## Background
A factory operator moves part-finished goods between work stations on Euro pallets, with people pushing pallet trucks. It wants a pallet-carrying autonomous mobile robot that fetches, carries and sets down pallets unaided. The operator runs the robots itself, repairs them in its own workshop and pays for every hour they stand still. About 120 are needed a year. This is a middle-priced machine: price counts, but not ahead of uptime.

## Goals
- Carry 425 kg, pallet included, at up to 2.4 m/s. The load's centre may lie 200 mm off the middle lengthwise and 800 mm above the floor.
- Stop from full speed within 2.5 m.
- Lift a pallet at least 30 mm clear of its station; full rise within 10 s.
- Turn on the spot in a 1.8 m circle.
- Run 6 hours on a charge at a mean 300 W.
- Notice people on all sides and stop. Offer an emergency stop at every corner.
- Inside stations, at 0.1 m/s, push on a person with no more than 150 N.
- Bear an 800 N foot on its outer edge.
- Let battery, drive wheels and lifting gear be exchanged with hand tools.

## Constraints
- Pallet to EN 13698-1: 1,200 x 800 x 144 mm, with two lengthwise tunnels 227.5 mm wide and 100 mm high.
- Stations carry the pallet's outer runners on ledges that reach no further inward than the runners: pallet underside 335 mm above the floor, ledge underside 315 mm, posts 950 mm apart.
- At most 1,550 mm long, and 210 kg unladen for the workshop hoist.
- Charging posts have two sprung contacts, 400 mm apart and 141 mm above the floor, on arms 25 mm high and 150 mm long.
- Dry indoor floors, 0 to 45 °C, friction at least 0.6, with dips and crests of 8 mm under the machine.
- The maker is a sheet-metal and machining firm. No tool may need thousands of parts a year to pay for itself, and two fitters build each robot.

The designer's answer:

## Getting a pallet off its ledges

In the station the tunnel roofs are 335 + 100 = 435 mm above the floor. Whatever lifts there must enter below them and reach 465 mm. A single platform between the ledges would bear on the middle runner alone, which is 145 mm wide. I therefore use two beams, one in each tunnel, 372 mm apart. At 172 mm wide they leave about 28 mm on each side. They rise from 315 to 475 mm, which lifts the pallet 40 mm clear.

The robot backs out with the pallet raised, then lowers it onto rubber mats at 301 mm. It travels with the load on the deck, so the load rides lower and the lifts rest.

## Turning in 1.8 m

A steered front wheel with fixed rear wheels would turn about the rear axle. With that axle 450 mm behind the middle, the front corner would sweep a 2.4 m circle. Two driven wheels at mid-length turn the robot about its own centre. The body is 1,400 x 860 mm with its corners cut by 50 mm, and sweeps 1.6 m.

## Keeping weight on the driven wheels

Laden, the robot weighs about 600 kg. Braking at 1.5 m/s², as the wheel brakes do, takes 900 N, or 450 N a wheel. Sprung drive wheels would press equally hard with and without a load, so they would be too light laden or would unload the castors empty. Linkages share the weight instead.

On each side a 10 mm steel rocker joins the front castor, 450 mm ahead, to the drive wheel. The frame rests on it 300 mm ahead of the wheel. A lever from the rear castor carries the frame at 310 mm and presses on the rocker over the axle. The wheel gets 150/450 of the front pivot's load and 140/450 of the rear's. Counting the running gear's weight alike, that is about 0.32 x 2,940 = 940 N, almost regardless of where the pallet's centre lies. The brake's reaction can take off 450 x 88/450 = 88 N, so the floor must give about 0.53, or 0.55 with the load and the trailing castors at their worst.

Without the running gear, 560 kg rest on the four pivots. With the load 200 mm forward, the rear pivots keep (300 x 560 - 200 x 425)/610 = 136 kg. Braking moves about 80 kg off them, so the rear castors stay down.

Rubber buffers allow 1.5 degrees of swing. Over the 422 mm to a trailing front castor wheel that is 11 mm of wheel movement, for the 8 mm asked.

## Driving and stopping

At 2.4 m/s a 200 mm wheel turns at 229 rpm. Through a 15:1 right-angle gearbox the motor runs at 3,440 rpm, under its 4,000. It gives 2.4 x 15 x 0.95 = 34 N m rated and 68 N m peak; braking from full speed at 1.5 m/s² takes 45 N m for 1.6 s. The motor lies along the rocker, which keeps the middle bay free for electronics and battery. A double-row bearing in a turned aluminium housing carries the wheel, so the gearbox output bears no weight.

## One long scissor under each beam

Vertical spindles would need guides against side loads and a drive to keep them in step. Two short scissors a beam would double the pins. One scissor with links 700 mm between pins guides the beam by itself and folds into a trough.

A 25 x 5 ball screw moves the scissor's foot by 43 mm. The nut's force is the beam's load times span over height: 3.65 where a pallet leaves the deck, and 7.0 at the bottom. Half the payload, 2,085 N, needs 7.6 kN there and would need 14.6 kN at the bottom. The motor gives 0.64 x 40 x 0.65 = 16.6 N m at the screw, or about 18 kN at the nut after friction. At 20 mm/s the motor reaches 3,820 rpm at the top of the stroke.

With the load 200 mm off the middle, the links' moment at the crossing is 1,690 N x 0.34 m = 570 N m a pair. The two 40 x 10 mm sections, less their 23 mm holes, see 130 MPa in bending, and about 150 with the thrust. That suits S355 under a steady load; fatigue at the threads in the links' edges has yet to be worked out. Taper roller bearings take the screw's thrust. The worm gearbox may run back, so the motor's brake holds the load.

## Touching people gently

Two safety scanners at opposite corners look out through a slot round the body. While the robot creeps into or out of a station they are muted, and a bumper ring takes over. It slides 25 mm lengthwise on eight glide bushes, over rubber mounts that give 12 mm sideways.

At 0.1 m/s the robot stands after 2.5 mm to trip, 3 mm of reaction and 3.3 mm of braking. Two spring plungers then push with 2 x (25 + 9 x 55/30) = 83 N. Friction, inertia and the switches bring the push to an estimated 130 N. Sideways, where the rubber resists, it must still be reckoned from the mounts' stiffness. Twelve ledges on the frame carry the ring when someone steps on it.

## Shapes that 120 a year can pay for

The frame is mostly 3 mm S235 sheet, laser-cut with tabs and slots that place most of the sheets for welding. The four pivots are reamed in line afterwards. A tube frame would need a jig for every bracket that these sheets include.

Thrust blocks and anchors are milled aluminium; pins and shafts are turned. The faceted corners would need welding and grinding in sheet metal, so they are vacuum-formed ABS, 3 mm thick, from one-sided moulds. That asks for 1 degree of draft and rounded edges. Aluminium blocks bonded inside take their screws. The lamp housings are short lengths of extruded profile.

## Power and leads

The battery holds 48 V x 40 Ah = 1,920 Wh and sits behind the electronics trays. Copper plates in the front slot meet the charging post, and a rear socket takes a cable. Rear looms run under the lift troughs, clear of the battery's way out. Sensor leads reach the beams through cable chains on the links.

## Building and repairing it

Two fitters build the lifts and rockers as units on the bench. Frame, bumper carriers and electronics come first, then rockers from below, lifts from above, covers and deck.

Eight screws free the deck with the spine under it. Once its own four screws and its plugs are undone, the battery lifts out. Each lift is held by four M8 screws from below, and comes out upward when deck, switches and leads are off. A drive wheel's screws are reached through a window in the side wall, behind a skirt piece held by four screws. The wheel then drops out with its drive in place.

## Check against the brief

Payload: the links, fatigue apart, and the lift drive have margin; welded frame and beams are still to be load-tested. Load position: met by the sums above. Speed: met at 2.4 m/s. Stopping: 1.92 m plus 0.07 m of reaction, or 1.99 m in all, with the drives or with the wheel brakes, where the floor gives its 0.6; to be measured laden, with the drives and with the wheel brakes alone. Lift clearance: met, 40 mm. Rise: met, 8 s. Turning circle: met, 1.6 m. Size: met, 1,400 x 860 mm, for 1,550 in length and 950 between the posts; the mats pass 14 mm under the ledges.

Mass: planned at 175 kg, though the pieces add up to nearer 187; inside 210, to be weighed. Running time: missed. A new battery that is run flat lasts 1,920/300 = 6.4 h, but one aged to 80%, with a tenth held back, only 4.6 h. The battery must grow to at least 1,800/(48 x 0.8 x 0.9) = 52 Ah. That adds about 6 kg, still inside the 210, but its room has to be worked out. It lifts out between the beams, which are 200 mm apart, so it can't be wider, and bulkhead and rear deck ledge bound its length. Packed as densely as now, it would be 170 x 52/40 = 221 mm high and end 12 mm under the spine, where plugs and leads take 42 mm. Either its maker packs the cells closer, or the plugs must move, and with them the handles, which stand 28 mm high under the spine. Emergency stops: met, one at each corner. All-round detection, the 150 N push, the 800 N foot, uneven floors, docking and temperature: to be tested. Exchange with hand tools: provided for, to be tried. Price, with the share of moulds and dies at 120 robots a year: not costed.

Some weak spots stay open. Grip has little in hand on a floor of just 0.6, as 1.5 m/s² asks up to 0.55. Above creeping speed the drives' ramp must therefore come down from 1.5 to 1.3 m/s². That asks 0.55 x 1.3/1.5 = 0.48 and stops the robot in 2.22 + 0.07 = 2.29 m. The scanners' fields must be set long enough for that. The wheel brakes, which take over if the drives fail, stay at 1.5 m/s²: set to 1.3 and a tenth weak, they would need 2.22/0.9 + 0.07 = 2.54 m. On them alone the grip stays scant, so the pivots must move nearer the drive wheels to load them more, and the castors' loads be summed again. The neck of the rocker's nose sees an estimated 215 MPa on its hard stop, of S355's 355; the notch effect at its 3 mm fillets has to be added. The raised scissors are open, so the lifts run only while the scanners see nobody near. An arm reaching in above their plane goes unseen, so each scissor needs a bellows or skirt round it.

I haven't yet put the larger battery, the gentler ramp, the moved pivots or the scissors' guards into the model that follows. That holds up its release.

design.py (build123d, millimetres) builds the pieces and their assembly, and ends with product, the parts list, where each made piece names the folder of its shop programs. Its other words: bodies: what moves as one, the first standing still; joins: how the copies of a body hold; joints: a tree, each at 0 in the pose drawn; stops: copies that meet at the end of a range; loops: pins that close a linkage; couples: gears, screws, belts and cables; followers: pushed along until they touch; rolls: how it runs on the floor; cables: drawn only; order: each copy with the way it comes from, and how far; show: about six seconds of the product at work; along: threaded on before the wire is fixed; carries: the load of its use; yearly: how many are made in a year; spec: the ratings, loads, sizes and flows of such a product; drives: what moves each axis; tools: tool points with their payload; tolerances: datums, sizes and fits that matter, by piece. Part 1 of 5:

FILE: design.py
"""Pallet-carrying mobile robot, 425 kg payload. The front is -y, its left side +x."""
import functools
import math

from build123d import *


SIDES = (1, -1)  # left, right
ENDS = (-1, 1)  # front, rear
CORNERS = ((1, 1), (-1, -1), (-1, 1), (1, -1))  # the first two hold the scanners
PITCH = {3: 0.5, 4: 0.7, 5: 0.8, 6: 1, 8: 1.25, 10: 1.5, 16: 2}
CLEAR = {3: 3.4, 4: 4.5, 5: 5.5, 6: 6.6, 8: 9, 10: 11}
CLINCH, POST_HOLE, RIVET_HOLE, WELD_NUT_HOLE = {4: 5.4, 5: 6.4}, 7.1, 6, {6: 8, 16: 18.8}  # holes for clinch nuts, clinch standoffs M5, rivet nuts M4 and DIN 929 weld nuts

# Skirt
HALF_WIDTH, HALF_LENGTH, CORNER_CUT = 430, 700, 50
SKIRT_LOW, SKIRT_END_LOW, SKIRT_KNEE, SKIRT_TOP = 27, 45, 83, 113
SKIRT_RAMP = (435, 635)  # the lower edge rises between these
SKIRT_SLOPE = 43
SKIRT_OPENING, SKIRT_OPENING_R = (372, 643), 10  # clears the frame over the bumper's whole travel
END_NOTCH, END_NOTCH_IN, END_MITRE = 108, 98, 15
SIDE_NOTCH, SIDE_NOTCH_IN, SIDE_MITRE = 140, 85, 60
WALL, EDGE_R, DRAFT, WASTE_DRAFT = 3, 5, 1, 10  # formed covers; the steep draft is on the walls that are trimmed away
SEAM = 0.5
LAMP_Z, STRIP_Y = 63, 686
STRIP_WINDOW, CORNER_WINDOW, WINDOW_R = (192, 22), (50, 21), 3.5
STRIP_BOARD, CORNER_BOARD, BOARD_T, BOARD_HOLE = (196, 30), (62, 24), 1.6, 3.2
STRIP_BOARD_Y, HOLDER_DEPTH, HOLDER_PITCH, HOLDER_PILOT = 673, 10, 54, 2.3
SKIRT_BLOCKS = ((416.3, 190), (416.3, 580), (170, 686.3), (320, 686.3))
INSERT_SCREWS, HOUSING_SCREWS = ((384, 12), (384, 44)), ((20, 651), (74, 651))
BLOCK_SIDE, BLOCK_LENGTH, BLOCK_SLOT = 20, 22, 4  # each block's screw has a slot along the cover's wall

# Bumper: the ring slides lengthwise on glide bushes, and gives sideways on the rubber mounts under them.
# It guards alone only where the scanners are muted, at 0.1 m/s and 0.1 rad/s at most. It trips after 2.5 mm; with 30 ms of reaction and 1.5 m/s2 the laden robot
# stands after 9 mm, against 130 N. The ring leads the hood by 35 and the key by 17.5. A flank that swings into something stands after 6 of its 12 mm.
CARRIER_Z, CARRIER_T, CARRIER_NECK, BUMPER_TRAVEL, SIDE_TRAVEL = 55, 4, 664, 25, 12
CARRIER_TOP = CARRIER_Z + CARRIER_T
# Ledges on the frame carry a foot that is set on the ring; under 800 N its nose gives 4 mm.
END_LEDGE, CORNER_LEDGE, SIDE_LEDGE, SIDE_LEDGE_Y = 650, 668, 381, 80  # how far out they reach
LEDGE_T, LEDGE_TAIL, LEDGE_TIP, LEDGE_PLAY, GLIDE_STRIP_T = 6, 556, 8, 1, 0.8
LEDGE_TOP = CARRIER_Z - 1
END_BAR, END_BAR_Y, END_BAR_SCREWS = (410, 15), 620, (30, 90, 175)  # joins two carriers across each end
RETURN_NOTCH = (END_LEDGE + BUMPER_TRAVEL + 3, CARRIER_TOP + 14)
MOUNTS, MOUNT_H = ((380, 250), (380, 555)), 20
GLIDE_FLANGE, GLIDE_NECK, GLIDE_PLAY = 22, 10, 0.4
CAM_DEPTH, CAM_ANGLE, PLUNGER_D, PLUNGER_GAP, PLUNGER_TRAVEL = 3, 30, 6, 0.4, 15  # each switch stands in a notch of the carrier
# Two spring plungers at each end stand on their own stops and just touch the end bar. Their 50 N centre the ring against 24 N of friction and 9 N of inertia.
CENTRING_X, CENTRING_Z, CENTRING_D, CENTRING_LENGTH, CENTRING_PIN, CENTRING_STROKE = 190, CARRIER_TOP + END_BAR[1] / 2, 16, 125, 8, 30
DRIVER_WAY = 13  # through carrier, skirt and lower shelf to the screws of hood and side panels

# Hood and deck
HOOD_X, HOOD_Y, HOOD_LOW, HOOD_TOP = 400, 665, 166, 296
SIDE_RECESS, SIDE_RECESS_IN, SIDE_PANEL_X, FLARE_Z, FLARE_RUN = 147, 116, 373, 192, 21
VENT_Y, VENT_H = (250, 570), 3  # a shallow notch in the hood's lower edge
END_RECESS, END_RECESS_IN, END_PANEL_Y = 125, 117, 653
FASCIA_TOP, FASCIA_HALF, FASCIA_Y, FASCIA_T = 211, (217, 192), 645, 3
STOP_AT, STOP_AZIMUTH, STOP_ELEVATION, STOP_HOLE = (337, 628, 268), 63.5, 43, 16.2
STOP_WINDOW, STOP_WINDOW_R, STOP_PLATE_T = ((-43, 25), (-27, -26.5), (3, -41.5), (52, 25)), (7, 18, 14, 7), 2
STOP_BRACKET, STOP_FOOT, STOP_TAB = (40, 32, 2), (-26, 8), 12  # the legs' edges run so far along the end wall
HOOD_BLOCKS = ((386.6, 190), (386.6, 500), (275, 651.6))
PANEL_SCREW, CENTRE_BLOCK_X = (371, 60), 103
SIGNAL_Z, SIGNAL_D, SIGNAL_HOLE, PANEL_HOLE = 263, 43, 46, 22.3  # IEC 60947-5-1 panel hole
SIGNAL_PLATE_TOP, KEY_RECESS = 19, 10  # the key stands deeper than the lamp
SIGNAL_PLATE_T, SIGNAL_SCREWS = 1.5, ((-36, 10), (36, 10))
FASCIA_SCREW = (175, 192)
FRONT_CAMERAS, REAR_CAMERAS = ((110, 177), (-110, 184)), ((0, 177),)  # across as seen from inside, height
FRONT_WINDOW, REAR_WINDOW = (90, 17), (82, 14)
CAMERA, CAMERA_PITCH, CAMERA_FOOT = (90, 25, 25), 45, (18, 602)
SPOT_AT, BUTTONS_AT, PORT_AT, SMALL_BUTTON_AT = (0, 191), ((135, 193), (-135, 193)), (78, 193), (186, 178)
DECK_X, DECK_Y, DECK_R, DECK_Z, DECK_T = 356, 589, 60, 291, 4
MAT, MIDDLE_MAT_X, SIDE_MAT_X, STUD_D, STUD_H, STUD_PITCH = (52, 1160, 6), 34, 329, 22, 1.5, 36  # the mats hold the pallet 5 over the hood
WELL_GAP, RIM_WIDTH, RIM_CUT, LIP_WIDTH, RIM_T = 4, 18, 48, 7, 2

# Scanner slot
SHELF_T, LOWER_SHELF_Z, UPPER_SHELF_Z = 2, 117, 161
SHELF_TOP = UPPER_SHELF_Z + SHELF_T
SHELF_WAIST, SHELF_TAPER = 390, 30  # along the side recess, and beside a scanner
SCANNER_AT, SCANNER_D, SCANNER_LOW, SCANNER_TOP = (344, 604), 78, 121, 212
SCANNER_SCREWS, BRACKET_SCREWS = ((324, 615), (364, 615)), ((215, 188), (245, 188))
SCANNER_PLUGS_Z = (200, 182)  # safety and Ethernet
SCANNER_CLEAR = (265, 495)  # where the walls end beside a scanner
CHARGE_X, CHARGE_Z, CHARGE_PLATE, INSULATOR_T = 200, 141, (110, 34, 4), 12
CHARGE_SCREWS, INSULATOR_SCREWS = ((-44, -8), (44, 8)), ((-26, 0), (26, 0))
SOCKET_X, SOCKET_PITCH = -203, 38
STUD_LENGTH, TERMINAL_LENGTH, TERMINAL_THREAD = 15, 28, 13
SOCKET_SCREWS = [(SOCKET_X + s * SOCKET_PITCH / 2, CHARGE_Z) for s in SIDES]

# Welded frame
SHEET = 3
FLOOR_Z = 30
FLOOR_TOP = FLOOR_Z + SHEET
WALL_X, WALL_Y = 349, 587  # inner faces
OUTER_X, OUTER_Y = WALL_X + SHEET, WALL_Y + SHEET
WEB_X, WEB_TOP, CHEEK_X, CHEEK_TOP = 110, 240, 254, 230
WEB_TABS, TAB, TAB_PLAY, RIB_TAB_Z = (-480, -200, 200, 480), 30, 0.25, 95
WALL_TAB_Z, END_TABS_Z, CHEEK_TABS, LEVER_CHEEK_TABS, SHELF_TABS = 80, (55, 200), (-320, -150), (133, 325), (-380, 380)
RIBS_Y, BULKHEAD_Y, LEDGE = (-345, 120, 345), 62, (56, 30, 4)
LIFTING_EYE, LIFTING_EYE_D = (298, 243), 26  # in the ribs, for a sling's shackles
RAIL_X, RAIL, RAIL_WALL, SPINE, SPINE_GAP = SIDE_MAT_X, 20, 2, (40, 25), 5  # one under each of the pallet's runners
SPINE_Z = DECK_Z - SPINE[1]
RAIL_SCREWS = (-510, -170, 170, 510)
DECK_SCREWS = [(s * RAIL_X, y) for s in (*SIDES, 0) for y in RAIL_SCREWS]
LOOM_HOLE, LEAD_HOLE, LOOM_AT = 50, 20, (142, 88)  # the rear looms run under the troughs, so that the battery lifts out
LOOM_D, LOOM_X, CLIP_EAR = 20, 129, 18
LOOM_CLIPS = ((70, LOOM_AT[1], 90), (545, 148, 0))  # on the webs: y, z and the way to the screw
FRONT_GROMMETS = [(s * x, z) for x, z in ((60, 240), LOOM_AT) for s in SIDES]
REAR_GROMMETS = [(s * x, z) for x, z in ((185, 240), LOOM_AT) for s in SIDES]
WEB_LEADS = ((-240, 240), (500, 248))
LONG_PORT, SHORT_PORT, PORT_R = (195, 80), (90, 80), 15  # edged windows for cables
LONG_PORT_Y, SHORT_PORTS_Y, PORT_Z, BULKHEAD_PORT_Z = -222, (-515, -10), 95, 212
SWITCH_Y, SWITCH_Z = 185, CARRIER_Z + CARRIER_T / 2
SEAT_T, SEAT_LENGTH, STOP_PAD, PAD_TAB = 4, 72, (26, 46, 6), 14
GUSSET_LAND = 6  # at a stop gusset's tips, and for the welds above and below its pad
HUB_WINDOW = ((-42, 42), (64, 110))  # for the wheel's screws

# Running gear
WHEEL_D, WHEEL_WIDTH, WHEEL_X, CORE_D = 200, 40, 323, 170
AXLE_Z = WHEEL_D / 2
WHEEL_RATIO, WORM_RATIO, SCREW_LEAD = 15, 40, 5
CASTOR_X, CASTOR_Y, CASTOR_D, CASTOR_WIDTH = 275, 450, 80, 35
CASTOR_H, CASTOR_TRAIL, CASTOR_PLATE, CASTOR_PAD_T = 105, 28, (100, 85, 4), 8
CASTOR_HOLES = [(x, y) for x in (-40, 40) for y in (-30, 30)]
# The frame stands on four pivots. On each side a rocker joins front castor and drive wheel, and a lever from the rear castor presses on it over the axle.
# Laden, each drive wheel so carries 930 N or more, and ramp and brakes (0.15 g, 450 N a wheel) ask a friction of 0.55 at most of a floor that has 0.6.
# The rated load may stand 200 off the middle if its centre is 800 high, or 100 if 1200 high. It then bears 0.24 g before a castor lifts; at rest one lifts at 415.
ARM_X, ARM_T, PIVOT_Y, PIVOT_Z = 265, 10, -300, 88
LEVER_X, LEVER_Y, TRACK_Z, TRACK_HALF = 277, 310, 160, 16  # the lever's roller runs on an uncoated flat of the rocker
FOLLOWER, FOLLOWER_STUD, FOLLOWER_SIDE = (26, 12), (10, 23), 0.6  # cam follower KR 26
FOLLOWER_Z = TRACK_Z + FOLLOWER[0] / 2
LEVER_WINDOW = ((261, 333), (113, 195))  # in the middle rib
ROCK, ROCK_SOLID = 1.5, 2  # the buffers touch when the wheel is 11 mm off the castors' level, then the arm's horns
ROCKER_ROOM = 164  # trough and cheek are cut away to this height over the gearbox
BOSS_X, BOSS_LENGTH, BOSS_D, PULLER_THREAD = 259, 88, 40, 12
EYE_D, EYE_T = 44, 6  # doublers round the pivot pin
KEEPER, KEEPER_EDGE, KEEPER_PLAY = (20, 40, 5), 8, 0.2  # an axle holder after DIN 15058
KEEPER_SCREWS = [(KEEPER_EDGE + KEEPER[0] / 2, e * 12) for e in ENDS]
BUFFERS, BUFFER_H, HORN, ARM_NOTCH = ((-568, 75), (90, 75)), 15, (15, 24), (20, 120)  # a horn stands so far behind each buffer
GEARBOX_HOLES = [(x, y) for x in (-34, 34) for y in (-34, 34)]
MOTOR_HOLES = [(x, y) for x in (-31.8, 31.8) for y in (-31.8, 31.8)]  # servo flange 80, bolt circle 90
MOTOR_AT = (70, 0, -75)  # on the gearbox
WHEEL_PCD, WHEEL_SCREWS, WHEEL_WEB, LIGHTENING = 54, 6, 8, (56, 25)  # the wheel leaves its spigot after 4 mm and drops out inside the wall
WHEEL_BEARING, BEARING_AT, AXLE_PILOT = (30, 62, 23.8), 3, 70.4  # 3206
BEARING_ROOM = 0.6  # between the outer ring and the gearbox's spigot; more than the rolled arm's thickness varies
BEARING_SHIM = (50, 61.8, 0.5)  # DIN 988 50 x 62, picked to fill that room to within 0.1
WHEEL_KEY, WHEEL_KEY_AT = (6, 28), (6.5, -22)  # DIN 6885 A

# Turned pieces as (radius, height), outside first
AXLE_HOUSING = [(34.5, 0.6), (34.98, 1.1), (34.98, 10), (55.5, 10), (56, 10.5), (56, 17.5), (55.5, 18), (38, 18), (38, 28), (37, 29), (27, 29), (27, 26.8), (30.99, 26.8), (30.99, 1.1), (31.5, 0.6)]
WHEEL_SHAFT = [(0, -42), (9, -42), (9.99, -41), (9.99, -1), (14.5, -1), (15.005, -0.5), (15.005, 1.4), (14.3, 1.4), (14.3, 3), (15.005, 3), (15.005, 26.8), (19, 26.8), (19, 30), (34.5, 30), (35, 30.5), (35, 37.5), (34.5, 38), (14.98, 38), (14.98, 41), (14, 42), (0, 42)]
WHEEL_CORE = [(84, 0), (84.98, 1), (84.98, 39), (84, 40), (77, 40), (77, WHEEL_WEB), (15, WHEEL_WEB), (15, 0.5), (15.5, 0)]
PIVOT_BOSS = [(19.5, 0), (BOSS_D / 2, 0.5), (BOSS_D / 2, BOSS_LENGTH - 0.5), (19.5, BOSS_LENGTH), (15, BOSS_LENGTH), (14, BOSS_LENGTH - 1), (14, 1), (15, 0)]
PIVOT_PIN = [(0, -112), (11.5, -112), (12.48, -111), (12.48, 9), (11.5, 10), (0, 10)]

# Lift
LIFT_X, STROKE, LOWERED, RAISED_BY = 186, 160, 315, 45
BEAM_LENGTH, BEAM_WIDTH, BEAM_WAIST, BEAM_PAD, BEAM_NOSE_R, BEAM_DEPTH, BEAM_CHAMFER = 1120, 172, 156, 310, 72, 44, 14
BEAM_TOP = LOWERED + RAISED_BY
CHANNEL, SENSOR_Y, SENSOR_HOLE, SENSOR_PLUG = (124, 1000, 41), 470, 20, 14
LUG_HALF, BEAM_BRACKET, BEAM_TAB = 26, (80, 40), (25, 52)  # behind the beam pin: width, and depth under the beam's top
TIE_MOUNTS_Y, LINK_TIE, SENSOR_LEAD = (-400, -280, 0, 280, 440), -220, 3
TAPE, TAPE_X = (25, 990, 1), 43  # lets the cover grow with the heat
CHANNEL_DROP = WALL + TAPE[2]
LINK, LINK_DEPTH, LINK_T, INNER_X, OUTER_LINK_X = 700, 40, 10, 20, 32
FOOT_Z, ANCHOR_Y, PIN_DROP = 185, 346, 31
SPACERS_AT, LINK_TAPS, WEB_HOLES = (-200, 200), (-240, -70, 240), (-165, -115, -20, 30, 130, 180)
PIN_D, BUSH, PIVOT_BUSH, ROLLER = 20, (20, 23, 11.5, 30), (25, 28, 21.5, 35), (42, 12)
PIN_R, CLIP_X, TRUNNION_CLIP_X, GUIDE_X = 9.98, 44.2, 56.2, 44
PIN_TIP, TRUNNION_TIP = 3.8, 6.3  # beyond the circlip; the trunnions' tips run between the trough's walls
SCREW_STOPS, SLOT_SPARE = (6, 104.5), 4.5  # the ball nut meets the screw's collar 1.5 past its travel, or its stop nut 3.3; the rollers stay free
SWITCH_LEAD, SWITCH_SET, SWITCH_PLATE, SWITCH_SCREW = 9, 5, (20, 44), 15  # the limit switches are set to trip halfway to these stops
CARRIAGE, NUT_BORE, SPACER_THREAD = (63, 40, 50), 41, 13
SLIDE_WASHER_T = 1.5  # coated with PTFE; the nut pushes through it and floats 0.3 each way on shoulder screws, so the rollers carry the scissor's foot
NUT_HOLES = [(x, z) for x in (-18, 18) for z in (-18, 18)]  # DIN 69051 flange, bolt circle 51
TROUGH_HALF, TROUGH_Z, TROUGH_TOP, SHIM = 63, 153, 212, (26, 46, 0.5)  # shims of 0.3 to 0.8 are picked to suit the trough
BLOCK_HALF = TROUGH_HALF - SHIM[2]
TROUGH_FLOOR = TROUGH_Z + SHEET - FOOT_Z
THRUST_Y, THRUST_LENGTH, THRUST_BEARING, THRUST_STACK, THRUST_SHOULDER = -386, 54, (20, 47, 15.25), 38, 40  # 30204
THRUST_SEAT = THRUST_BEARING[1] - 0.05  # tight, for aluminium
BLOCK_SCREW_Y, BLOCK_SCREW_Z, SEAT_SCREW_X, ANCHOR_END = (-404, 388), 13, 30, 402
GUIDE, GUIDE_SCREW, TRACK_LENGTH, TRACK_WIDTH = (120, 58), 51, 100, 22
WORM_HOLES, WORM_AT = [(x, z) for x in (-53, 53) for z in (-18, 18)], (45, -46, 30)
LIFT_MOTOR_HOLES = [(x, y) for x in (-24.7, 24.7) for y in (-24.7, 24.7)]  # servo flange 60, bolt circle 70
SCREW_KEY, SCREW_KEY_AT = (5, 25), (4, -92)  # DIN 6885 A


def span(beam_top):
    """From the anchor pin to the foot of the outer links."""
    return math.sqrt(LINK**2 - (beam_top - PIN_DROP - FOOT_Z) ** 2)


HEAD_Z = BEAM_TOP - PIN_DROP
FOOT_Y, FOOT_DOWN, FOOT_UP = (ANCHOR_Y - span(top) for top in (BEAM_TOP, LOWERED, LOWERED + STROKE))
GUIDE_Y = (FOOT_DOWN + FOOT_UP) / 2
LIMITS_Y = (FOOT_DOWN - SWITCH_LEAD, FOOT_UP + SWITCH_LEAD)
CROSS_Y, CROSS_Z = (FOOT_Y + ANCHOR_Y) / 2, (FOOT_Z + HEAD_Z) / 2
LINK_ANGLE = math.degrees(math.asin((HEAD_Z - FOOT_Z) / LINK))

# Electrics
BATTERY, BATTERY_Y = (196, 440, 170), 315
BATTERY_PLUGS = ((-26, -185), (0, -185), (26, -185), (-50, 185), (60, 185))  # plus, minus, data, charge, enable
ANTENNA_AT = (-320, 620)
BATTERY_FOOT, BATTERY_HOLES = (170, 22, 4), [(x, y) for x in (-70, 70) for y in (-232, 232)]
TRAY_WIDTH, TRAY_T, POST_X, SHORT_POST, TALL_POST = 212, 5, 98, 12, 100
POWER_TRAY, CONTROL_TRAY, TALL_POSTS_Y, END_POSTS_Y = (-555, 55), (-422, -98), (-412, -108), (-540, 15)
POWER_Z = FLOOR_Z + SHORT_POST + TRAY_T
CONTROL_Z = POWER_Z + TALL_POST + TRAY_T
DRIVER_BOARD, DRIVER_AT, BOARD_POST = (84, 104), (50, -170), 8
DRIVER_HOLES = [(x, y) for x in (-37, 37) for y in (-47, 47)]
DRIVER_PLUGS = [(x, y) for x in (-36, 36) for y in range(-32, 33, 16)]  # on each side four lamps, then supply or CAN
CORNER_LEAD, STRIP_LEAD, LAMP_PLUG, LAMP_LEAD = (0, 0), (0, -7), 7, 4  # sockets on the backs of the lamp boards
CLUSTER_TIE, STRIP_TIE = (310, 635), (150, 650)  # on the bumper carriers
UNIT_EAR = 6
# Bought units on the trays: size, rows of sockets, places
POWER_UNITS = {
    "Fuse block": ((80, 90, 35), (3, 4), [(-50, -40)]),
    "Contactor": ((60, 60, 45), (2, 2), [(50, -40), (50, -460)]),
    "Wheel drive": ((80, 120, 35), (2, 4), [(50, -180), (-50, -180)]),
    "Lift drive": ((80, 120, 35), (3, 4), [(-50, -330)]),
    "Converter": ((80, 120, 35), (2, 5), [(50, -330)]),
    "Motion controller": ((80, 80, 25), (4, 4), [(-50, -470)]),
    "Precharge relay": ((32, 40, 25), (1, 2), [(50, 37)]),
    "Sounder": ((40, 20, 25), (1, 1), [(40, -530)]),
}
CONTROL_UNITS = {
    "Computer": ((160, 90, 50), (5, 2), [(0, -360)]),
    "Safety controller": ((80, 160, 50), (4, 7), [(-50, -210)]),
    "Router": ((80, 40, 30), (4, 2), [(50, -260)]),
}
WALL_UNITS = {"Brake chopper": ((32, 60, 40), (1, 2), [(0, 178)])}  # on the steel front wall, 630 from the battery
CASED_UNITS = {**POWER_UNITS, **CONTROL_UNITS, **WALL_UNITS}
CROSSWISE = ("Brake chopper", "Precharge relay")
SOCKET_GRID, SOCKET_H = 20, 8

# Load: EN 13698-1 pallet and 400 x 300 stacking boxes
PALLET, PALLET_BOARD, PALLET_BLOCK = (800, 1200, 144), 22, 78
PALLET_Z = DECK_Z + DECK_T + MAT[2]
CRATE, CRATE_PITCH, CRATE_AT, CRATES = (296, 396, 116), 102, (-112, -385), 3

X, Y, Z = Vector(1, 0, 0), Vector(0, 1, 0), Vector(0, 0, 1)
CUT = Mode.SUBTRACT
STANDING = (Align.CENTER, Align.CENTER, Align.MIN)


# ---------------------------------------------------------------- features

def at(point, z_dir=Z, x_dir=None):
    return Plane(point, x_dir=x_dir, z_dir=z_dir).location


def block(xs, ys, zs, mode=Mode.ADD):
    with Locations((min(xs), min(ys), min(zs))):
        Box(*(abs(b - a) for a, b in (xs, ys, zs)), align=Align.MIN, mode=mode)


def rod(point, way, d, length, mode=Mode.ADD):
    with Locations(at(point, way)):
        Cylinder(d / 2, length, align=STANDING, mode=mode)


def holes(points, d):
    with Locations(*points):
        Circle(d / 2, mode=CUT)


def slots(points, d, travel, angle=0):
    with Locations(*points):
        SlotCenterToCenter(travel, d, rotation=angle, mode=CUT)


def tabs(points, angle=0, length=TAB):
    """On an edge that runs at this angle; they end just inside the sheet that takes them."""
    with Locations(*points):
        Rectangle(length, 2 * SHEET - 1, rotation=angle)


def tab_slots(points, angle=0, length=TAB, thickness=SHEET):
    with Locations(*points):
        Rectangle(length + TAB_PLAY, thickness + TAB_PLAY, rotation=angle, mode=CUT)


def window(us, vs, radius, mode=CUT):
    with Locations((sum(us) / 2, sum(vs) / 2)):
        size = abs(us[1] - us[0]), abs(vs[1] - vs[0])
        RectangleRounded(*size, radius, mode=mode) if radius else Rectangle(*size, mode=mode)


def outline(points, mode=Mode.ADD):
    turn = sum(a[0] * b[1] - a[1] * b[0] for a, b in zip(points, [*points[1:], points[0]]))
    Polygon(*(points if turn > 0 else points[::-1]), align=None, mode=mode)


def plate(sketch, thickness):
    with BuildPart() as piece:
        extrude(sketch.sketch, amount=thickness, dir=Z)
    return piece.part


def turned(profile):
    with BuildPart() as piece:
        with BuildSketch(Plane.XZ):
            outline(profile)
        revolve(axis=Axis.Z)
    return piece.part


def tapped(point, way, d, depth):
    """A blind thread; the tap drill goes three pitches further."""
    core, floor = round(d - PITCH[d] + 0.01, 1) / 2, depth + 3 * PITCH[d]
    hole = turned([(0, 0), (d / 2, 0), (d / 2, depth), (core, depth), (core, floor), (0, floor + 0.6 * core)])
    add(at(point, way) * hole, mode=CUT)


def folded(plane, path, thickness, length):
    """Bent sheet, its inner radius one thickness. The metal lies to the left of the path; it is centred on the plane."""
    points = [Vector(*p) for p in path]
    ways = [(b - a).normalized() for a, b in zip(points, points[1:])]
    lefts = [Z.cross(w) for w in ways]
    inner = [p + (a + b) * (thickness / (1 + a.dot(b))) for p, a, b in zip(points, [lefts[0], *lefts], [*lefts, lefts[-1]])]
    with BuildPart() as piece:
        with BuildSketch(plane) as section:
            outline([(p.X, p.Y) for p in points + inner[::-1]])
            for k in range(1, len(points) - 1):
                pair = (inner[k], points[k]) if ways[k - 1].cross(ways[k]).Z > 0 else (points[k], inner[k])
                for corner, radius in zip(pair, (thickness, 2 * thickness)):
                    fillet(section.vertices().sort_by_distance(corner)[0], radius)
        extrude(amount=length / 2, both=True)
    return piece.part


def mirrored(piece):
    with BuildPart() as other:
        add(piece)
        mirror(about=Plane.YZ, mode=Mode.REPLACE)
    return other.part


# ---------------------------------------------------------------- skin

def slope(point, azimuth, elevation):
    """A face through the point, looking out at these angles."""
    a, e = math.radians(azimuth), math.radians(elevation)
    return Plane(point, x_dir=(-math.sin(a), math.cos(a), 0), z_dir=(math.cos(a) * math.cos(e), math.sin(a) * math.cos(e), math.sin(e)))


def faceted(faces, inset, low):
    """The body behind these faces, from the corner low on, with blended edges; inset WALL gives the room inside a cover."""
    with BuildPart() as body:
        with Locations(low):
            Box(900, 900, 400, align=Align.MIN)
        for face in faces:
            split(bisect_by=face.offset(-EDGE_R), keep=Keep.BOTTOM)
        offset(amount=EDGE_R - inset, kind=Kind.ARC)
    return body.part


def waste_walls(x, y, top):
    """They close a corner cover's shape for forming, beyond its trimmed edges."""
    return [slope((x - 12, 0, top), 180, WASTE_DRAFT), slope((0, y - 12, top), -90, WASTE_DRAFT)]


STOP_FACET = slope(STOP_AT, STOP_AZIMUTH, STOP_ELEVATION)
LAMP_FACET = slope((HALF_WIDTH - CORNER_CUT / 2, HALF_LENGTH - CORNER_CUT / 2, LAMP_Z), 45, DRAFT)
PANEL_FACE = slope((0, END_PANEL_Y, SIGNAL_Z), 90, DRAFT)
FASCIA_NOTCH = [(0, HOOD_LOW), (FASCIA_HALF[0], HOOD_LOW), (FASCIA_HALF[1], FASCIA_TOP), (0, FASCIA_TOP)]


def hood_body(inset):
    walls = [slope((HOOD_X, 0, HOOD_LOW), 0, DRAFT), slope((0, HOOD_Y, HOOD_LOW), 90, DRAFT), slope((HOOD_X - CORNER_CUT, HOOD_Y, HOOD_LOW), 45, DRAFT)]
    bevels = [Plane(p, z_dir=wall.z_dir + STOP_FACET.z_dir) for p, wall in zip(((398, 584, 265), (280, 663, 256), (375, 640, 231)), walls)]
    shoulders = [slope((HOOD_X - 2, 0, HOOD_TOP - 6), 0, 45), slope((0, HOOD_Y - 2, HOOD_TOP - 6), 90, 45)]
    returns = [slope((HOOD_X, SIDE_RECESS, HOOD_LOW), -40, DRAFT), slope((END_RECESS, HOOD_Y, FASCIA_TOP), 146, DRAFT)]
    return faceted([Plane.XY.offset(HOOD_TOP), *walls, STOP_FACET, *bevels, *shoulders, *returns, *waste_walls(END_RECESS_IN, SIDE_RECESS_IN, HOOD_TOP)], inset, (0, 0, HOOD_LOW - 12))


def skirt_body(inset):
    edge = (((HALF_WIDTH, 0), 0), ((0, HALF_LENGTH), 90), ((HALF_WIDTH - CORNER_CUT, HALF_LENGTH), 45))
    walls = [slope((*p, SKIRT_END_LOW), a, DRAFT) for p, a in edge[:2]]
    slopes = [slope((*p, SKIRT_KNEE), a, SKIRT_SLOPE) for p, a in edge]
    returns = [slope((HALF_WIDTH, SIDE_NOTCH, SKIRT_LOW), SIDE_MITRE - 90, DRAFT), slope((END_NOTCH, HALF_LENGTH, SKIRT_END_LOW), 180 - END_MITRE, DRAFT)]
    return faceted([Plane.XY.offset(SKIRT_TOP), *walls, LAMP_FACET, *slopes, *returns, *waste_walls(END_NOTCH_IN, SIDE_NOTCH_IN, SKIRT_TOP)], inset, (0, 0, SKIRT_LOW - 12))


def centre_body(inset):
    top, low = Plane.XY.offset(HOOD_TOP), (-HOOD_X, 0, FASCIA_TOP - 12)
    waste = [*waste_walls(-END_RECESS_IN, DECK_Y, HOOD_TOP), slope((END_RECESS_IN + 12, 0, HOOD_TOP), 0, WASTE_DRAFT)]
    with BuildPart() as body:
        add(faceted([top, PANEL_FACE, slope((0, END_PANEL_Y, HOOD_TOP - 10), 90, 50), *waste], inset, low))
        brow = [slope((s * 14, 0, HOOD_TOP), 90 - s * 90, 50) for s in SIDES]  # over the lamp and the key
        add(faceted([top.offset(0.8), PANEL_FACE.offset(-0.8), *brow], inset, (-30, END_PANEL_Y - 24, SIGNAL_Z)))
    return body.part


def beam_body(inset):
    """Two round-ended pads and a waist; the top is z = 0."""
    low, knee = -BEAM_DEPTH - 10, -BEAM_CHAMFER - 0.4 * inset
    rows = ((low, inset - 0.5), (knee, inset + 1.5), (-inset, BEAM_CHAMFER + 1.5 + 0.4 * inset))  # height, set-in
    with BuildPart() as body:
        for y, width, length, radius in [(0, BEAM_WAIST, BEAM_LENGTH - BEAM_PAD, 30)] + [(e * (BEAM_LENGTH - BEAM_PAD) / 2, BEAM_WIDTH, BEAM_PAD, BEAM_NOSE_R) for e in ENDS]:
            for z, back in rows:
                with BuildSketch(Plane((0, y, z))):
                    RectangleRounded(width - 2 * back, length - 2 * back, radius - back)
            loft(ruled=True)
    return body.part


def stop_window(margin=0):
    with BuildSketch() as shape:
        outline(STOP_WINDOW)
        for corner, radius in zip(STOP_WINDOW, STOP_WINDOW_R):
            fillet(shape.vertices().sort_by_distance((*corner, 0))[0], radius)
        if margin:
            offset(amount=margin)
    return shape.sketch


@functools.cache
def make_scanner_corner_cover():
    with BuildPart() as cover:
        add(hood_body(0))
        add(hood_body(WALL), mode=CUT)
        block((END_RECESS_IN, HALF_WIDTH), (SIDE_RECESS_IN, HALF_LENGTH), (HOOD_LOW, LOWERED), Mode.INTERSECT)
        with BuildSketch(Plane.XY.offset(HOOD_TOP)):
            RectangleRounded(2 * DECK_X + 2, 2 * DECK_Y + 2, DECK_R + 1)
        extrude(amount=2 * WALL, both=True, mode=CUT)
        with BuildSketch(Plane.XZ.offset(-HOOD_Y)) as notch:
            outline(FASCIA_NOTCH)
            fillet(notch.vertices().sort_by_distance((*FASCIA_NOTCH[2], 0))[0], WINDOW_R)
        extrude(amount=30, both=True, mode=CUT)
        with BuildSketch(Plane.YZ.offset(HOOD_X)):
            window(VENT_Y, (0, HOOD_LOW + VENT_H), WINDOW_R, Mode.ADD)
        extrude(amount=2 * WALL, both=True, mode=CUT)
        with BuildSketch(STOP_FACET):
            add(stop_window())
        extrude(amount=WALL + 0.5, both=True, mode=CUT)
    return cover.part


def make_plain_corner_cover():
    return mirrored(make_scanner_corner_cover())


def make_stop_plate():
    with BuildSketch() as flat:
        add(stop_window(margin=3.5))
        holes([(0, 0)], STOP_HOLE)
    return plate(flat, STOP_PLATE_T)


def make_centre_panel():
    with BuildPart() as panel:
        add(centre_body(0))
        add(centre_body(WALL), mode=CUT)
        block((SEAM - END_RECESS_IN, END_RECESS_IN - SEAM), (DECK_Y + 1, HALF_LENGTH), (FASCIA_TOP, LOWERED), Mode.INTERSECT)
        rod((0, END_PANEL_Y + 1, SIGNAL_Z), -Y, SIGNAL_HOLE, 2 * WALL, CUT)
    return panel.part


def make_side_panel():
    half, lean = SIDE_RECESS_IN - SEAM, math.degrees(math.atan2(FLARE_RUN, FLARE_Z - SHELF_TOP))
    path = [(PANEL_SCREW[0] - 10, SHELF_TOP), (SIDE_PANEL_X + FLARE_RUN, SHELF_TOP), (SIDE_PANEL_X, FLARE_Z), (SIDE_PANEL_X, HOOD_TOP), (DECK_X + 1, HOOD_TOP)]
    with BuildPart() as panel:
        add(folded(Plane.XZ, path, SHELF_T, 2 * half))
        with BuildSketch(slope((SIDE_PANEL_X, 0, FLARE_Z), 0, lean)):  # wings close the flare against the corner covers
            for e in ENDS:
                outline([(e * half, -6), (e * (half + 12), -23), (e * (half + 12), -25), (e * half, -25)])
        extrude(amount=-SHELF_T)
        for e in ENDS:
            rod((PANEL_SCREW[0], e * PANEL_SCREW[1], SHELF_TOP), Z, CLINCH[5], SHELF_T, CUT)
    return panel.part


def fascia(cameras, size, openings):
    with BuildSketch() as flat:
        window((-FASCIA_HALF[0] - 10, FASCIA_HALF[0] + 10), (SHELF_TOP + SEAM, FASCIA_TOP - SEAM), 2, Mode.ADD)
        with Locations(*cameras):
            RectangleRounded(*size, WINDOW_R, mode=CUT)
        holes([(s * FASCIA_SCREW[0], FASCIA_SCREW[1]) for s in SIDES], CLEAR[5])
        for points, d in openings:
            holes(points, d)
    return plate(flat, FASCIA_T)


def make_front_fascia():
    return fascia(FRONT_CAMERAS, FRONT_WINDOW, [([SPOT_AT], 12.2)])


def make_rear_fascia():
    return fascia(REAR_CAMERAS, REAR_WINDOW, [([*BUTTONS_AT, PORT_AT], 19.2), ([SMALL_BUTTON_AT], 12.2)])


def make_signal_plate():
    """Carries the lamp or the key behind the centre panel's opening."""
    (x, z), _ = SIGNAL_SCREWS
    with BuildSketch() as flat:
        Circle(SIGNAL_HOLE / 2 + 3)
        window((-SIGNAL_HOLE, SIGNAL_HOLE), (SIGNAL_PLATE_TOP, SIGNAL_HOLE), 0)
        window((x - 8, 8 - x), (z - 20, SIGNAL_PLATE_TOP), 4, Mode.ADD)
        holes([(0, 0)], PANEL_HOLE)
        holes(SIGNAL_SCREWS, CLEAR[5])
    return plate(flat, SIGNAL_PLATE_T)


def make_cover_block():
    with BuildPart() as piece:
        Box(BLOCK_SIDE, BLOCK_SIDE, BLOCK_LENGTH, align=STANDING)
        tapped((0, 0, 0), Z, 5, 13)
    return piece.part


def well(margin, mode):
    RectangleRounded(BEAM_WIDTH + 2 * margin, BEAM_LENGTH + 2 * margin, BEAM_NOSE_R + margin, mode=mode)


def make_deck():
    with BuildPart() as deck:
        with BuildSketch():
            RectangleRounded(2 * DECK_X, 2 * DECK_Y, DECK_R)
            with GridLocations(2 * LIFT_X, 0, 2, 1):
                well(WELL_GAP, CUT)
        extrude(amount=DECK_T)
        with Locations(*[(x, y, DECK_T) for x, y in DECK_SCREWS]):
            CounterSinkHole(CLEAR[4] / 2, 4.5, counter_sink_angle=90)
    return deck.part


def make_well_rim():
    margin = 2 * (WELL_GAP + RIM_WIDTH)
    with BuildSketch() as flat:
        Rectangle(BEAM_WIDTH + margin, BEAM_LENGTH + margin)
        chamfer(flat.vertices(), RIM_CUT)
        fillet(flat.vertices(), 30)
        well(WELL_GAP, CUT)
    return plate(flat, RIM_T)


def make_well_lip():
    with BuildSketch() as flat:
        well(WELL_GAP + LIP_WIDTH, Mode.ADD)
        well(WELL_GAP, CUT)
    return plate(flat, RIM_T)


def make_deck_mat():
    width, length, high = MAT
    with BuildPart() as mat:
        Box(width, length, high - STUD_H, align=STANDING)
        with Locations(*[(s * width / 4, s * STUD_PITCH / 4) for s in SIDES]):
            with GridLocations(0, STUD_PITCH, 1, length // STUD_PITCH):
                Cylinder(STUD_D / 2, high, align=STANDING)
    return mat.part


def make_side_mat():
    """Trimmed to the deck's corners and punched over its screws."""
    with BuildPart() as mat:
        add(make_deck_mat())
        with BuildSketch():
            with Locations((-SIDE_MAT_X, 0)):
                RectangleRounded(2 * DECK_X, 2 * DECK_Y, DECK_R)
            holes([(0, y) for y in RAIL_SCREWS], 12)
        extrude(amount=MAT[2], mode=Mode.INTERSECT)
    return mat.part


def make_beam_cover():
    with BuildPart() as cover:
        add(beam_body(0))
        split(bisect_by=Plane.XY.offset(-BEAM_DEPTH))
        add(beam_body(WALL), mode=CUT)
        for e in ENDS:
            rod((0, e * SENSOR_Y, 0), -Z, SENSOR_HOLE, WALL, CUT)
    return cover.part


# ---------------------------------------------------------------- bumper

def driver_notches():  # in the skirt's top, under the hood's screws
    with BuildSketch() as notches:
        for point, inward in zip(HOOD_BLOCKS, (X, X, Y)):
            with Locations(Vector(*point) - inward * 12):
                SlotCenterToCenter(24, DRIVER_WAY, rotation=X.get_angle(inward))
    return notches.sketch


@functools.cache
def make_scanner_skirt_corner():
    with BuildPart() as skirt:
        add(skirt_body(0))
        add(skirt_body(WALL), mode=CUT)
        with BuildSketch(Plane.YZ.offset(END_NOTCH_IN)):
            outline([(SIDE_NOTCH_IN, SKIRT_LOW), (SKIRT_RAMP[0], SKIRT_LOW), (SKIRT_RAMP[1], SKIRT_END_LOW), (HALF_LENGTH + 5, SKIRT_END_LOW), (HALF_LENGTH + 5, HOOD_LOW), (SIDE_NOTCH_IN, HOOD_LOW)])
        extrude(amount=HALF_WIDTH, mode=Mode.INTERSECT)
        with BuildSketch(Plane.XY.offset(SKIRT_TOP)):
            RectangleRounded(2 * SKIRT_OPENING[0], 2 * SKIRT_OPENING[1], SKIRT_OPENING_R)
            add(driver_notches())
        extrude(amount=2 * WALL, both=True, mode=CUT)
        with BuildSketch(LAMP_FACET):
            RectangleRounded(*CORNER_WINDOW, WINDOW_R)
        extrude(amount=WALL + 0.5, both=True, mode=CUT)
        with BuildSketch(Plane.YZ.offset(END_NOTCH_IN)):  # carrier, ledge and lead pass the return here
            window((0, RETURN_NOTCH[0]), (0, RETURN_NOTCH[1]), WINDOW_R, Mode.ADD)
        extrude(amount=3 * WALL, mode=CUT)
    return skirt.part


def make_plain_skirt_corner():
    return mirrored(make_scanner_skirt_corner())


# Extruded sections as (distance from the robot's centre, height)
INSERT_SECTION = [(395, SKIRT_LOW), (398, SKIRT_LOW), (398, 39), (410, 49), (410, 78), (398, 89), (398, SKIRT_TOP), (384, SKIRT_TOP), (384, 110), (395, 110), (395, 88), (407, 77),
                  (407, CARRIER_TOP + 5), (374, CARRIER_TOP + 5), (374, CARRIER_TOP), (407, CARRIER_TOP), (407, 50), (395, 40)]
HOUSING_SECTION = [(STRIP_Y, SKIRT_END_LOW), (STRIP_Y, 81), (664, 99), (664, SKIRT_TOP), (SKIRT_OPENING[1], SKIRT_TOP), (SKIRT_OPENING[1], 110), (661, 110), (661, 97.5), (670, 90), (670, 76), (STRIP_BOARD_Y, 76),
                   (STRIP_BOARD_Y, 78.3), (675, 78.3), (675, 76), (677.5, 76), (677.5, 84), (683, 79.5), (683, 50), (675, 50), (675, 47.7), (STRIP_BOARD_Y, 47.7), (STRIP_BOARD_Y, 50), (662, 50),
                   (659, CARRIER_Z), (SKIRT_OPENING[1], CARRIER_Z), (SKIRT_OPENING[1], CARRIER_Z - 4), (657, CARRIER_Z - 4), (661, SKIRT_END_LOW)]
INSERT_END, HOUSING_END = (HALF_WIDTH, SIDE_NOTCH - 2 * SEAM), (HALF_LENGTH, END_NOTCH - SEAM)  # a point on each mitre


def mitred(section, end, angle):
    with BuildPart() as bar:
        with BuildSketch():
            outline(section)
        extrude(amount=end[1], both=True)
        for e in ENDS:
            split(bisect_by=Plane((end[0], 0, e * end[1]), z_dir=(-math.tan(math.radians(angle)), 0, e)), keep=Keep.BOTTOM)
    return bar.part


def make_skirt_insert():
    with BuildPart() as insert:
        add(mitred(INSERT_SECTION, INSERT_END, SIDE_MITRE))
        for x, y in INSERT_SCREWS:
            for e in ENDS:
                rod((x, CARRIER_TOP, e * y), Y, 5, 5, CUT)
    return insert.part


def make_strip_housing():
    with BuildPart() as housing:
        add(mitred(HOUSING_SECTION, HOUSING_END, END_MITRE))
        with BuildSketch(Plane((STRIP_Y, LAMP_Z, 0), x_dir=Z, z_dir=X)):
            RectangleRounded(*STRIP_WINDOW, WINDOW_R)
        extrude(amount=-WALL, mode=CUT)
        for x, y in HOUSING_SCREWS:
            for s in SIDES:
                rod((y, CARRIER_Z, s * x), -Y, CLEAR[5], 4, CUT)
    return housing.part


def lens(size):
    with BuildSketch() as flat:
        RectangleRounded(size[0] - 0.2, size[1] - 0.2, WINDOW_R - 0.1)  # 0.1 of bond line
    return plate(flat, WALL)


def make_strip_lens():
    return lens(STRIP_WINDOW)


def make_corner_lens():
    return lens(CORNER_WINDOW)


def make_lens_holder():
    with BuildSketch() as flat:
        RectangleRounded(CORNER_BOARD[0], CORNER_WINDOW[1] + 9, 3)
        RectangleRounded(CORNER_WINDOW[0] - 4, CORNER_WINDOW[1] - 3, 2, mode=CUT)
        holes([(s * HOLDER_PITCH / 2, 0) for s in SIDES], HOLDER_PILOT)
    return plate(flat, HOLDER_DEPTH)


def board(size, points):
    with BuildSketch() as flat:
        Rectangle(*size)
        if points:
            holes(points, BOARD_HOLE)
    return plate(flat, BOARD_T)


def make_corner_lamp_board():
    return board(CORNER_BOARD, [(s * HOLDER_PITCH / 2, 0) for s in SIDES])


def make_strip_lamp_board():
    return board(STRIP_BOARD, [])


def make_lamp_driver_board():
    return board(DRIVER_BOARD, DRIVER_HOLES)


BAR_SCREWS = [(x, END_BAR_Y + END_BAR[1] / 2) for x in END_BAR_SCREWS]
GLIDE_SEAT = CARRIER_Z - FLOOR_TOP - MOUNT_H
GLIDE_TOP = GLIDE_SEAT + CARRIER_T + GLIDE_PLAY
GLIDE_BUSH = [(GLIDE_NECK / 2, GLIDE_TOP), (GLIDE_NECK / 2, GLIDE_SEAT), (GLIDE_FLANGE / 2 - 0.5, GLIDE_SEAT), (GLIDE_FLANGE / 2, GLIDE_SEAT - 0.5), (GLIDE_FLANGE / 2, 0), (3.1, 0), (3.1, GLIDE_TOP)]


def make_bumper_carrier():  # its inner edges end the bumper's travel on the frame's walls
    x0, y0, x1, y1 = OUTER_X + SIDE_TRAVEL, OUTER_Y + BUMPER_TRAVEL, HALF_WIDTH - 5, HALF_LENGTH - 5
    ramp = CAM_DEPTH / math.tan(math.radians(CAM_ANGLE))
    with BuildSketch() as flat:
        outline([(x0, SEAM), (404, SEAM), (404, SIDE_NOTCH_IN - 15), (392, SIDE_NOTCH_IN - 5), (392, SIDE_NOTCH_IN), (x1, SIDE_NOTCH + 4), (x1, 620), (350, y1), (END_NOTCH + y1 - CARRIER_NECK, y1),
                 (END_NOTCH, CARRIER_NECK), (SEAM, CARRIER_NECK), (SEAM, y0), (x0, y0), (x0, SWITCH_Y + ramp), (x0 + CAM_DEPTH, SWITCH_Y), (x0, SWITCH_Y - ramp)])
        fillet(flat.vertices(), 2)
        slots(MOUNTS, GLIDE_NECK + GLIDE_PLAY, 2 * BUMPER_TRAVEL + 4, 90)
        slots(SKIRT_BLOCKS[:2], CLEAR[5], BLOCK_SLOT, 90)
        slots(SKIRT_BLOCKS[2:], CLEAR[5], BLOCK_SLOT)
        holes([*INSERT_SCREWS, *BAR_SCREWS], CLEAR[5])
        holes(HOUSING_SCREWS, CLINCH[5])
        holes(HOOD_BLOCKS, DRIVER_WAY)
        slots([(x0, PANEL_SCREW[1])], DRIVER_WAY, 2 * (PANEL_SCREW[0] - x0))
    return plate(flat, CARRIER_T)


def make_glide_bush():
    return turned(GLIDE_BUSH)


def make_end_bar():
    length, side = END_BAR
    with BuildPart() as bar:
        Box(length, side, side, align=STANDING)
        with Locations(*[(s * x, 0) for s in SIDES for x in END_BAR_SCREWS]):
            Hole(2.5)
    return bar.part


# ---------------------------------------------------------------- frame

END_LEDGES_X = (WEB_X + SHEET, WALL_X - LEDGE_T)
POSTS = [(s * POST_X, y) for y in (*TALL_POSTS_Y, *END_POSTS_Y) for s in SIDES]
CHEEK_BRACE = [(WEB_X, -360), (CHEEK_X + SHEET, -360), (CHEEK_X + SHEET, -120), (235, -120), (235, -240), (220, -255), (WEB_X, -255)]  # takes the rocker's side thrust
LEVER_BRACE = [(200, RIBS_Y[2] - 10), (240, 305), (CHEEK_X + SHEET, 305), (CHEEK_X + SHEET, RIBS_Y[2] - 10)]  # and the lever's
CHEEK_LEADS = [(e * 285, 138) for e in ENDS]  # above rocker and lever, which drop out past the leads
ARM_MIDDLE, LEVER_MIDDLE = ARM_X + ARM_T / 2, LEVER_X + ARM_T / 2
PADS_Z = [z + BUFFER_H + (abs(y - PIVOT_Y) + 6) * math.tan(math.radians(ROCK)) for y, z in BUFFERS]
STOP_SEAT = Plane(STOP_FACET.offset(-WALL - SEAM - STOP_PLATE_T).origin, x_dir=STOP_FACET.z_dir.cross(Y), z_dir=STOP_FACET.z_dir)
STOP_BASE = Plane((STOP_SEAT.origin.X, OUTER_Y, STOP_SEAT.origin.Z), x_dir=STOP_SEAT.x_dir, z_dir=Y)  # behind it, on the end wall

def make_floor_plate():
    with BuildSketch() as flat:
        RectangleRounded(2 * OUTER_X + 24, 2 * OUTER_Y + 20, 10)
        ears = [(s * x, e * y) for s, e in CORNERS for x, y in MOUNTS]
        with Locations(*ears):
            RectangleRounded(34, 34, 5)
        holes(ears, CLEAR[6])
        for s in SIDES:
            for ys in ((2 - WALL_Y, RIBS_Y[1] - SHEET), (RIBS_Y[1] + 25, RIBS_Y[2] - 10), (RIBS_Y[2] + 10, 565)):
                window((s * (WEB_X + 15), s * WALL_X), ys, 3)
            window((s * (LEVER_MIDDLE - ARM_NOTCH[0] / 2), s * WALL_X), (LEVER_Y, CASTOR_Y), 0)
            for brace in (CHEEK_BRACE, LEVER_BRACE):
                outline([(s * x, y) for x, y in brace])
            window((s * 140, s * 225), (-330, -280), 15)
            tab_slots([(s * (x + SHEET / 2), y) for x, ys in ((WEB_X, WEB_TABS), (CHEEK_X, CHEEK_TABS)) for y in ys], 90)
            tab_slots([(s * (CHEEK_X + SHEET / 2), y) for y in LEVER_CHEEK_TABS], 90, PAD_TAB)
        holes(POSTS, POST_HOLE)
        holes([(x, BATTERY_Y + y) for x, y in BATTERY_HOLES], WELD_NUT_HOLE[6])
        for e in ENDS:  # the battery's case closes these
            window((-75, 75), (BATTERY_Y + e * 20, BATTERY_Y + e * 195), 20)
    return plate(flat, SHEET)


def make_spine_web():
    motor_y = THRUST_Y - THRUST_LENGTH + WORM_AT[1]
    with BuildSketch() as flat:
        window((-WALL_Y, WALL_Y), (FLOOR_TOP, WEB_TOP), 0, Mode.ADD)
        tabs([(y, FLOOR_TOP) for y in WEB_TABS])
        tabs([(e * WALL_Y, z) for e in ENDS for z in END_TABS_Z], 90)
        window((motor_y - 40, motor_y + 48), (FOOT_Z - 6, DECK_Z), 8)
        for y, size in [(LONG_PORT_Y, LONG_PORT)] + [(y, SHORT_PORT) for y in SHORT_PORTS_Y]:
            with Locations((y, PORT_Z)):
                RectangleRounded(*size, PORT_R, mode=CUT)
        with Locations(*WEB_LEADS):
            RectangleRounded(36, 30, 6)
            Circle(LEAD_HOLE / 2, mode=CUT)
        for ys in ((-445, -370), (145, 320), (370, 560)):
            window(ys, (55, 135), 15)
        for ys in ((-410, -250), (-225, -90), (-65, 40), (85, 320), (370, 560)):
            window(ys, (162, 220), 15)
        tab_slots([(y, RIB_TAB_Z) for y in RIBS_Y], 90)
        tab_slots([(e * (RIBS_Y[2] + (SHEET + SEAT_LENGTH) / 2), TROUGH_Z - SEAT_T / 2) for e in ENDS], thickness=SEAT_T)
        holes([Pos(y, z) * Rot(0, 0, way) * Pos(CLIP_EAR, 0) for y, z, way in LOOM_CLIPS], 4)
    return plate(flat, SHEET)


def side_wall(scanner_end):
    with BuildSketch() as flat:
        window((-WALL_Y, WALL_Y), (FLOOR_TOP, SHELF_TOP), 0, Mode.ADD)
        window((scanner_end * SCANNER_CLEAR[1], scanner_end * HALF_LENGTH), (LOWER_SHELF_Z, DECK_Z), 3)
        for e, pivot in zip(ENDS, (PIVOT_Y, LEVER_Y)):
            holes([(pivot, PIVOT_Z)], PIVOT_BUSH[0])
            holes([(pivot - e * y, PIVOT_Z + z) for y, z in KEEPER_SCREWS], CLEAR[5])
        holes([(e * SWITCH_Y, SWITCH_Z) for e in ENDS], 10)
        tab_slots([(y, WALL_TAB_Z) for y in RIBS_Y], 90)
        tab_slots([(e * SIDE_LEDGE_Y, (FLOOR_TOP + LEDGE_TOP) / 2) for e in ENDS], 90, LEDGE_TIP, LEDGE_T)
        tab_slots([(y, z + SHELF_T / 2) for y in SHELF_TABS for z in (LOWER_SHELF_Z, UPPER_SHELF_Z)], thickness=SHELF_T)
        window(*HUB_WINDOW, 15)
        for ys in ((-470, -370), (-165, -105), (210, 265), (370, 470)):  # behind the skirt
            window(ys, (58, 94), 15)
    return plate(flat, SHEET)


def make_left_wall():
    return side_wall(1)


def make_right_wall():
    return side_wall(-1)


def make_deck_ledge():
    with BuildSketch() as flat:
        RectangleRounded(*LEDGE[:2], 2)
        tabs([(0, LEDGE[1] / 2)])
    return plate(flat, LEDGE[2])


def lapped_ledge(tip):
    """Lapped on a web or a side wall; it reaches through the end wall."""
    with BuildSketch() as flat:
        outline([(LEDGE_TAIL, FLOOR_TOP), (OUTER_Y + 10, FLOOR_TOP), (tip, LEDGE_TOP - LEDGE_TIP), (tip, LEDGE_TOP), (LEDGE_TAIL, LEDGE_TOP)])
    return plate(flat, LEDGE_T)


def make_end_ledge():
    return lapped_ledge(END_LEDGE)


def make_corner_ledge():
    return lapped_ledge(CORNER_LEDGE)


def make_side_ledge():
    with BuildSketch() as flat:
        outline([(OUTER_X, FLOOR_TOP), (OUTER_X + 12, FLOOR_TOP), (SIDE_LEDGE, LEDGE_TOP - LEDGE_TIP), (SIDE_LEDGE, LEDGE_TOP), (OUTER_X, LEDGE_TOP)])
        tabs([(OUTER_X, (FLOOR_TOP + LEDGE_TOP) / 2)], 90, LEDGE_TIP)
    return plate(flat, LEDGE_T)


def end_wall(openings, stop_pads):
    shoulder = SCANNER_CLEAR[0]
    ear = [(shoulder, 224), (350, 224), (366, 258), (366, 266), (RAIL_X + RAIL / 2 + 6, DECK_Z)]  # carries a rail and a stop bracket
    feet = [STOP_BASE.from_local_coords((k * (STOP_BRACKET[0] - STOP_BRACKET[2]) / 2, sum(STOP_FOOT) / 2)) for k in SIDES]
    with BuildSketch() as flat:
        outline([(-OUTER_X, FLOOR_TOP), (OUTER_X, FLOOR_TOP), (OUTER_X, LOWER_SHELF_Z), (shoulder, LOWER_SHELF_Z), *ear,
                 *[(-x, z) for x, z in ear[::-1]], (-shoulder, SHELF_TOP), (-OUTER_X, SHELF_TOP)])
        holes(BRACKET_SCREWS, CLINCH[4])
        holes([(x, SIGNAL_Z + z) for x, z in SIGNAL_SCREWS], CLINCH[5])
        tab_slots([(0, SPINE_Z - LEDGE[2] / 2)], thickness=LEDGE[2])
        for s in SIDES:
            holes([(s * FASCIA_SCREW[0], FASCIA_SCREW[1])], CLINCH[5])
            slots([(s * CENTRE_BLOCK_X, HOOD_TOP - WALL - BLOCK_SIDE / 2)], CLEAR[5], BLOCK_SLOT)
            tab_slots([(s * (WEB_X + SHEET / 2), z) for z in END_TABS_Z], 90)
            tab_slots([(s * foot.X, foot.Z) for foot in feet], s * X.get_angle(STOP_BASE.y_dir), STOP_TAB, STOP_BRACKET[2])
            holes([(s * CENTRING_X, CENTRING_Z)], WELD_NUT_HOLE[CENTRING_D])
            for x, width in zip(END_LEDGES_X, (LEDGE_T, LEDGE_T + SHEET)):
                window((s * (x - LEDGE_PLAY), s * (x + width + LEDGE_PLAY)), (0, LEDGE_TOP + LEDGE_PLAY), 0)
            if stop_pads:
                tab_slots([(s * ARM_MIDDLE, PADS_Z[0] + STOP_PAD[2] / 2)], 0, PAD_TAB, STOP_PAD[2])
                tab_slots([(s * (CHEEK_X + SHEET / 2), END_TABS_Z[0])], 90)
        for points, d in openings:
            holes(points, d)
    return plate(flat, SHEET)
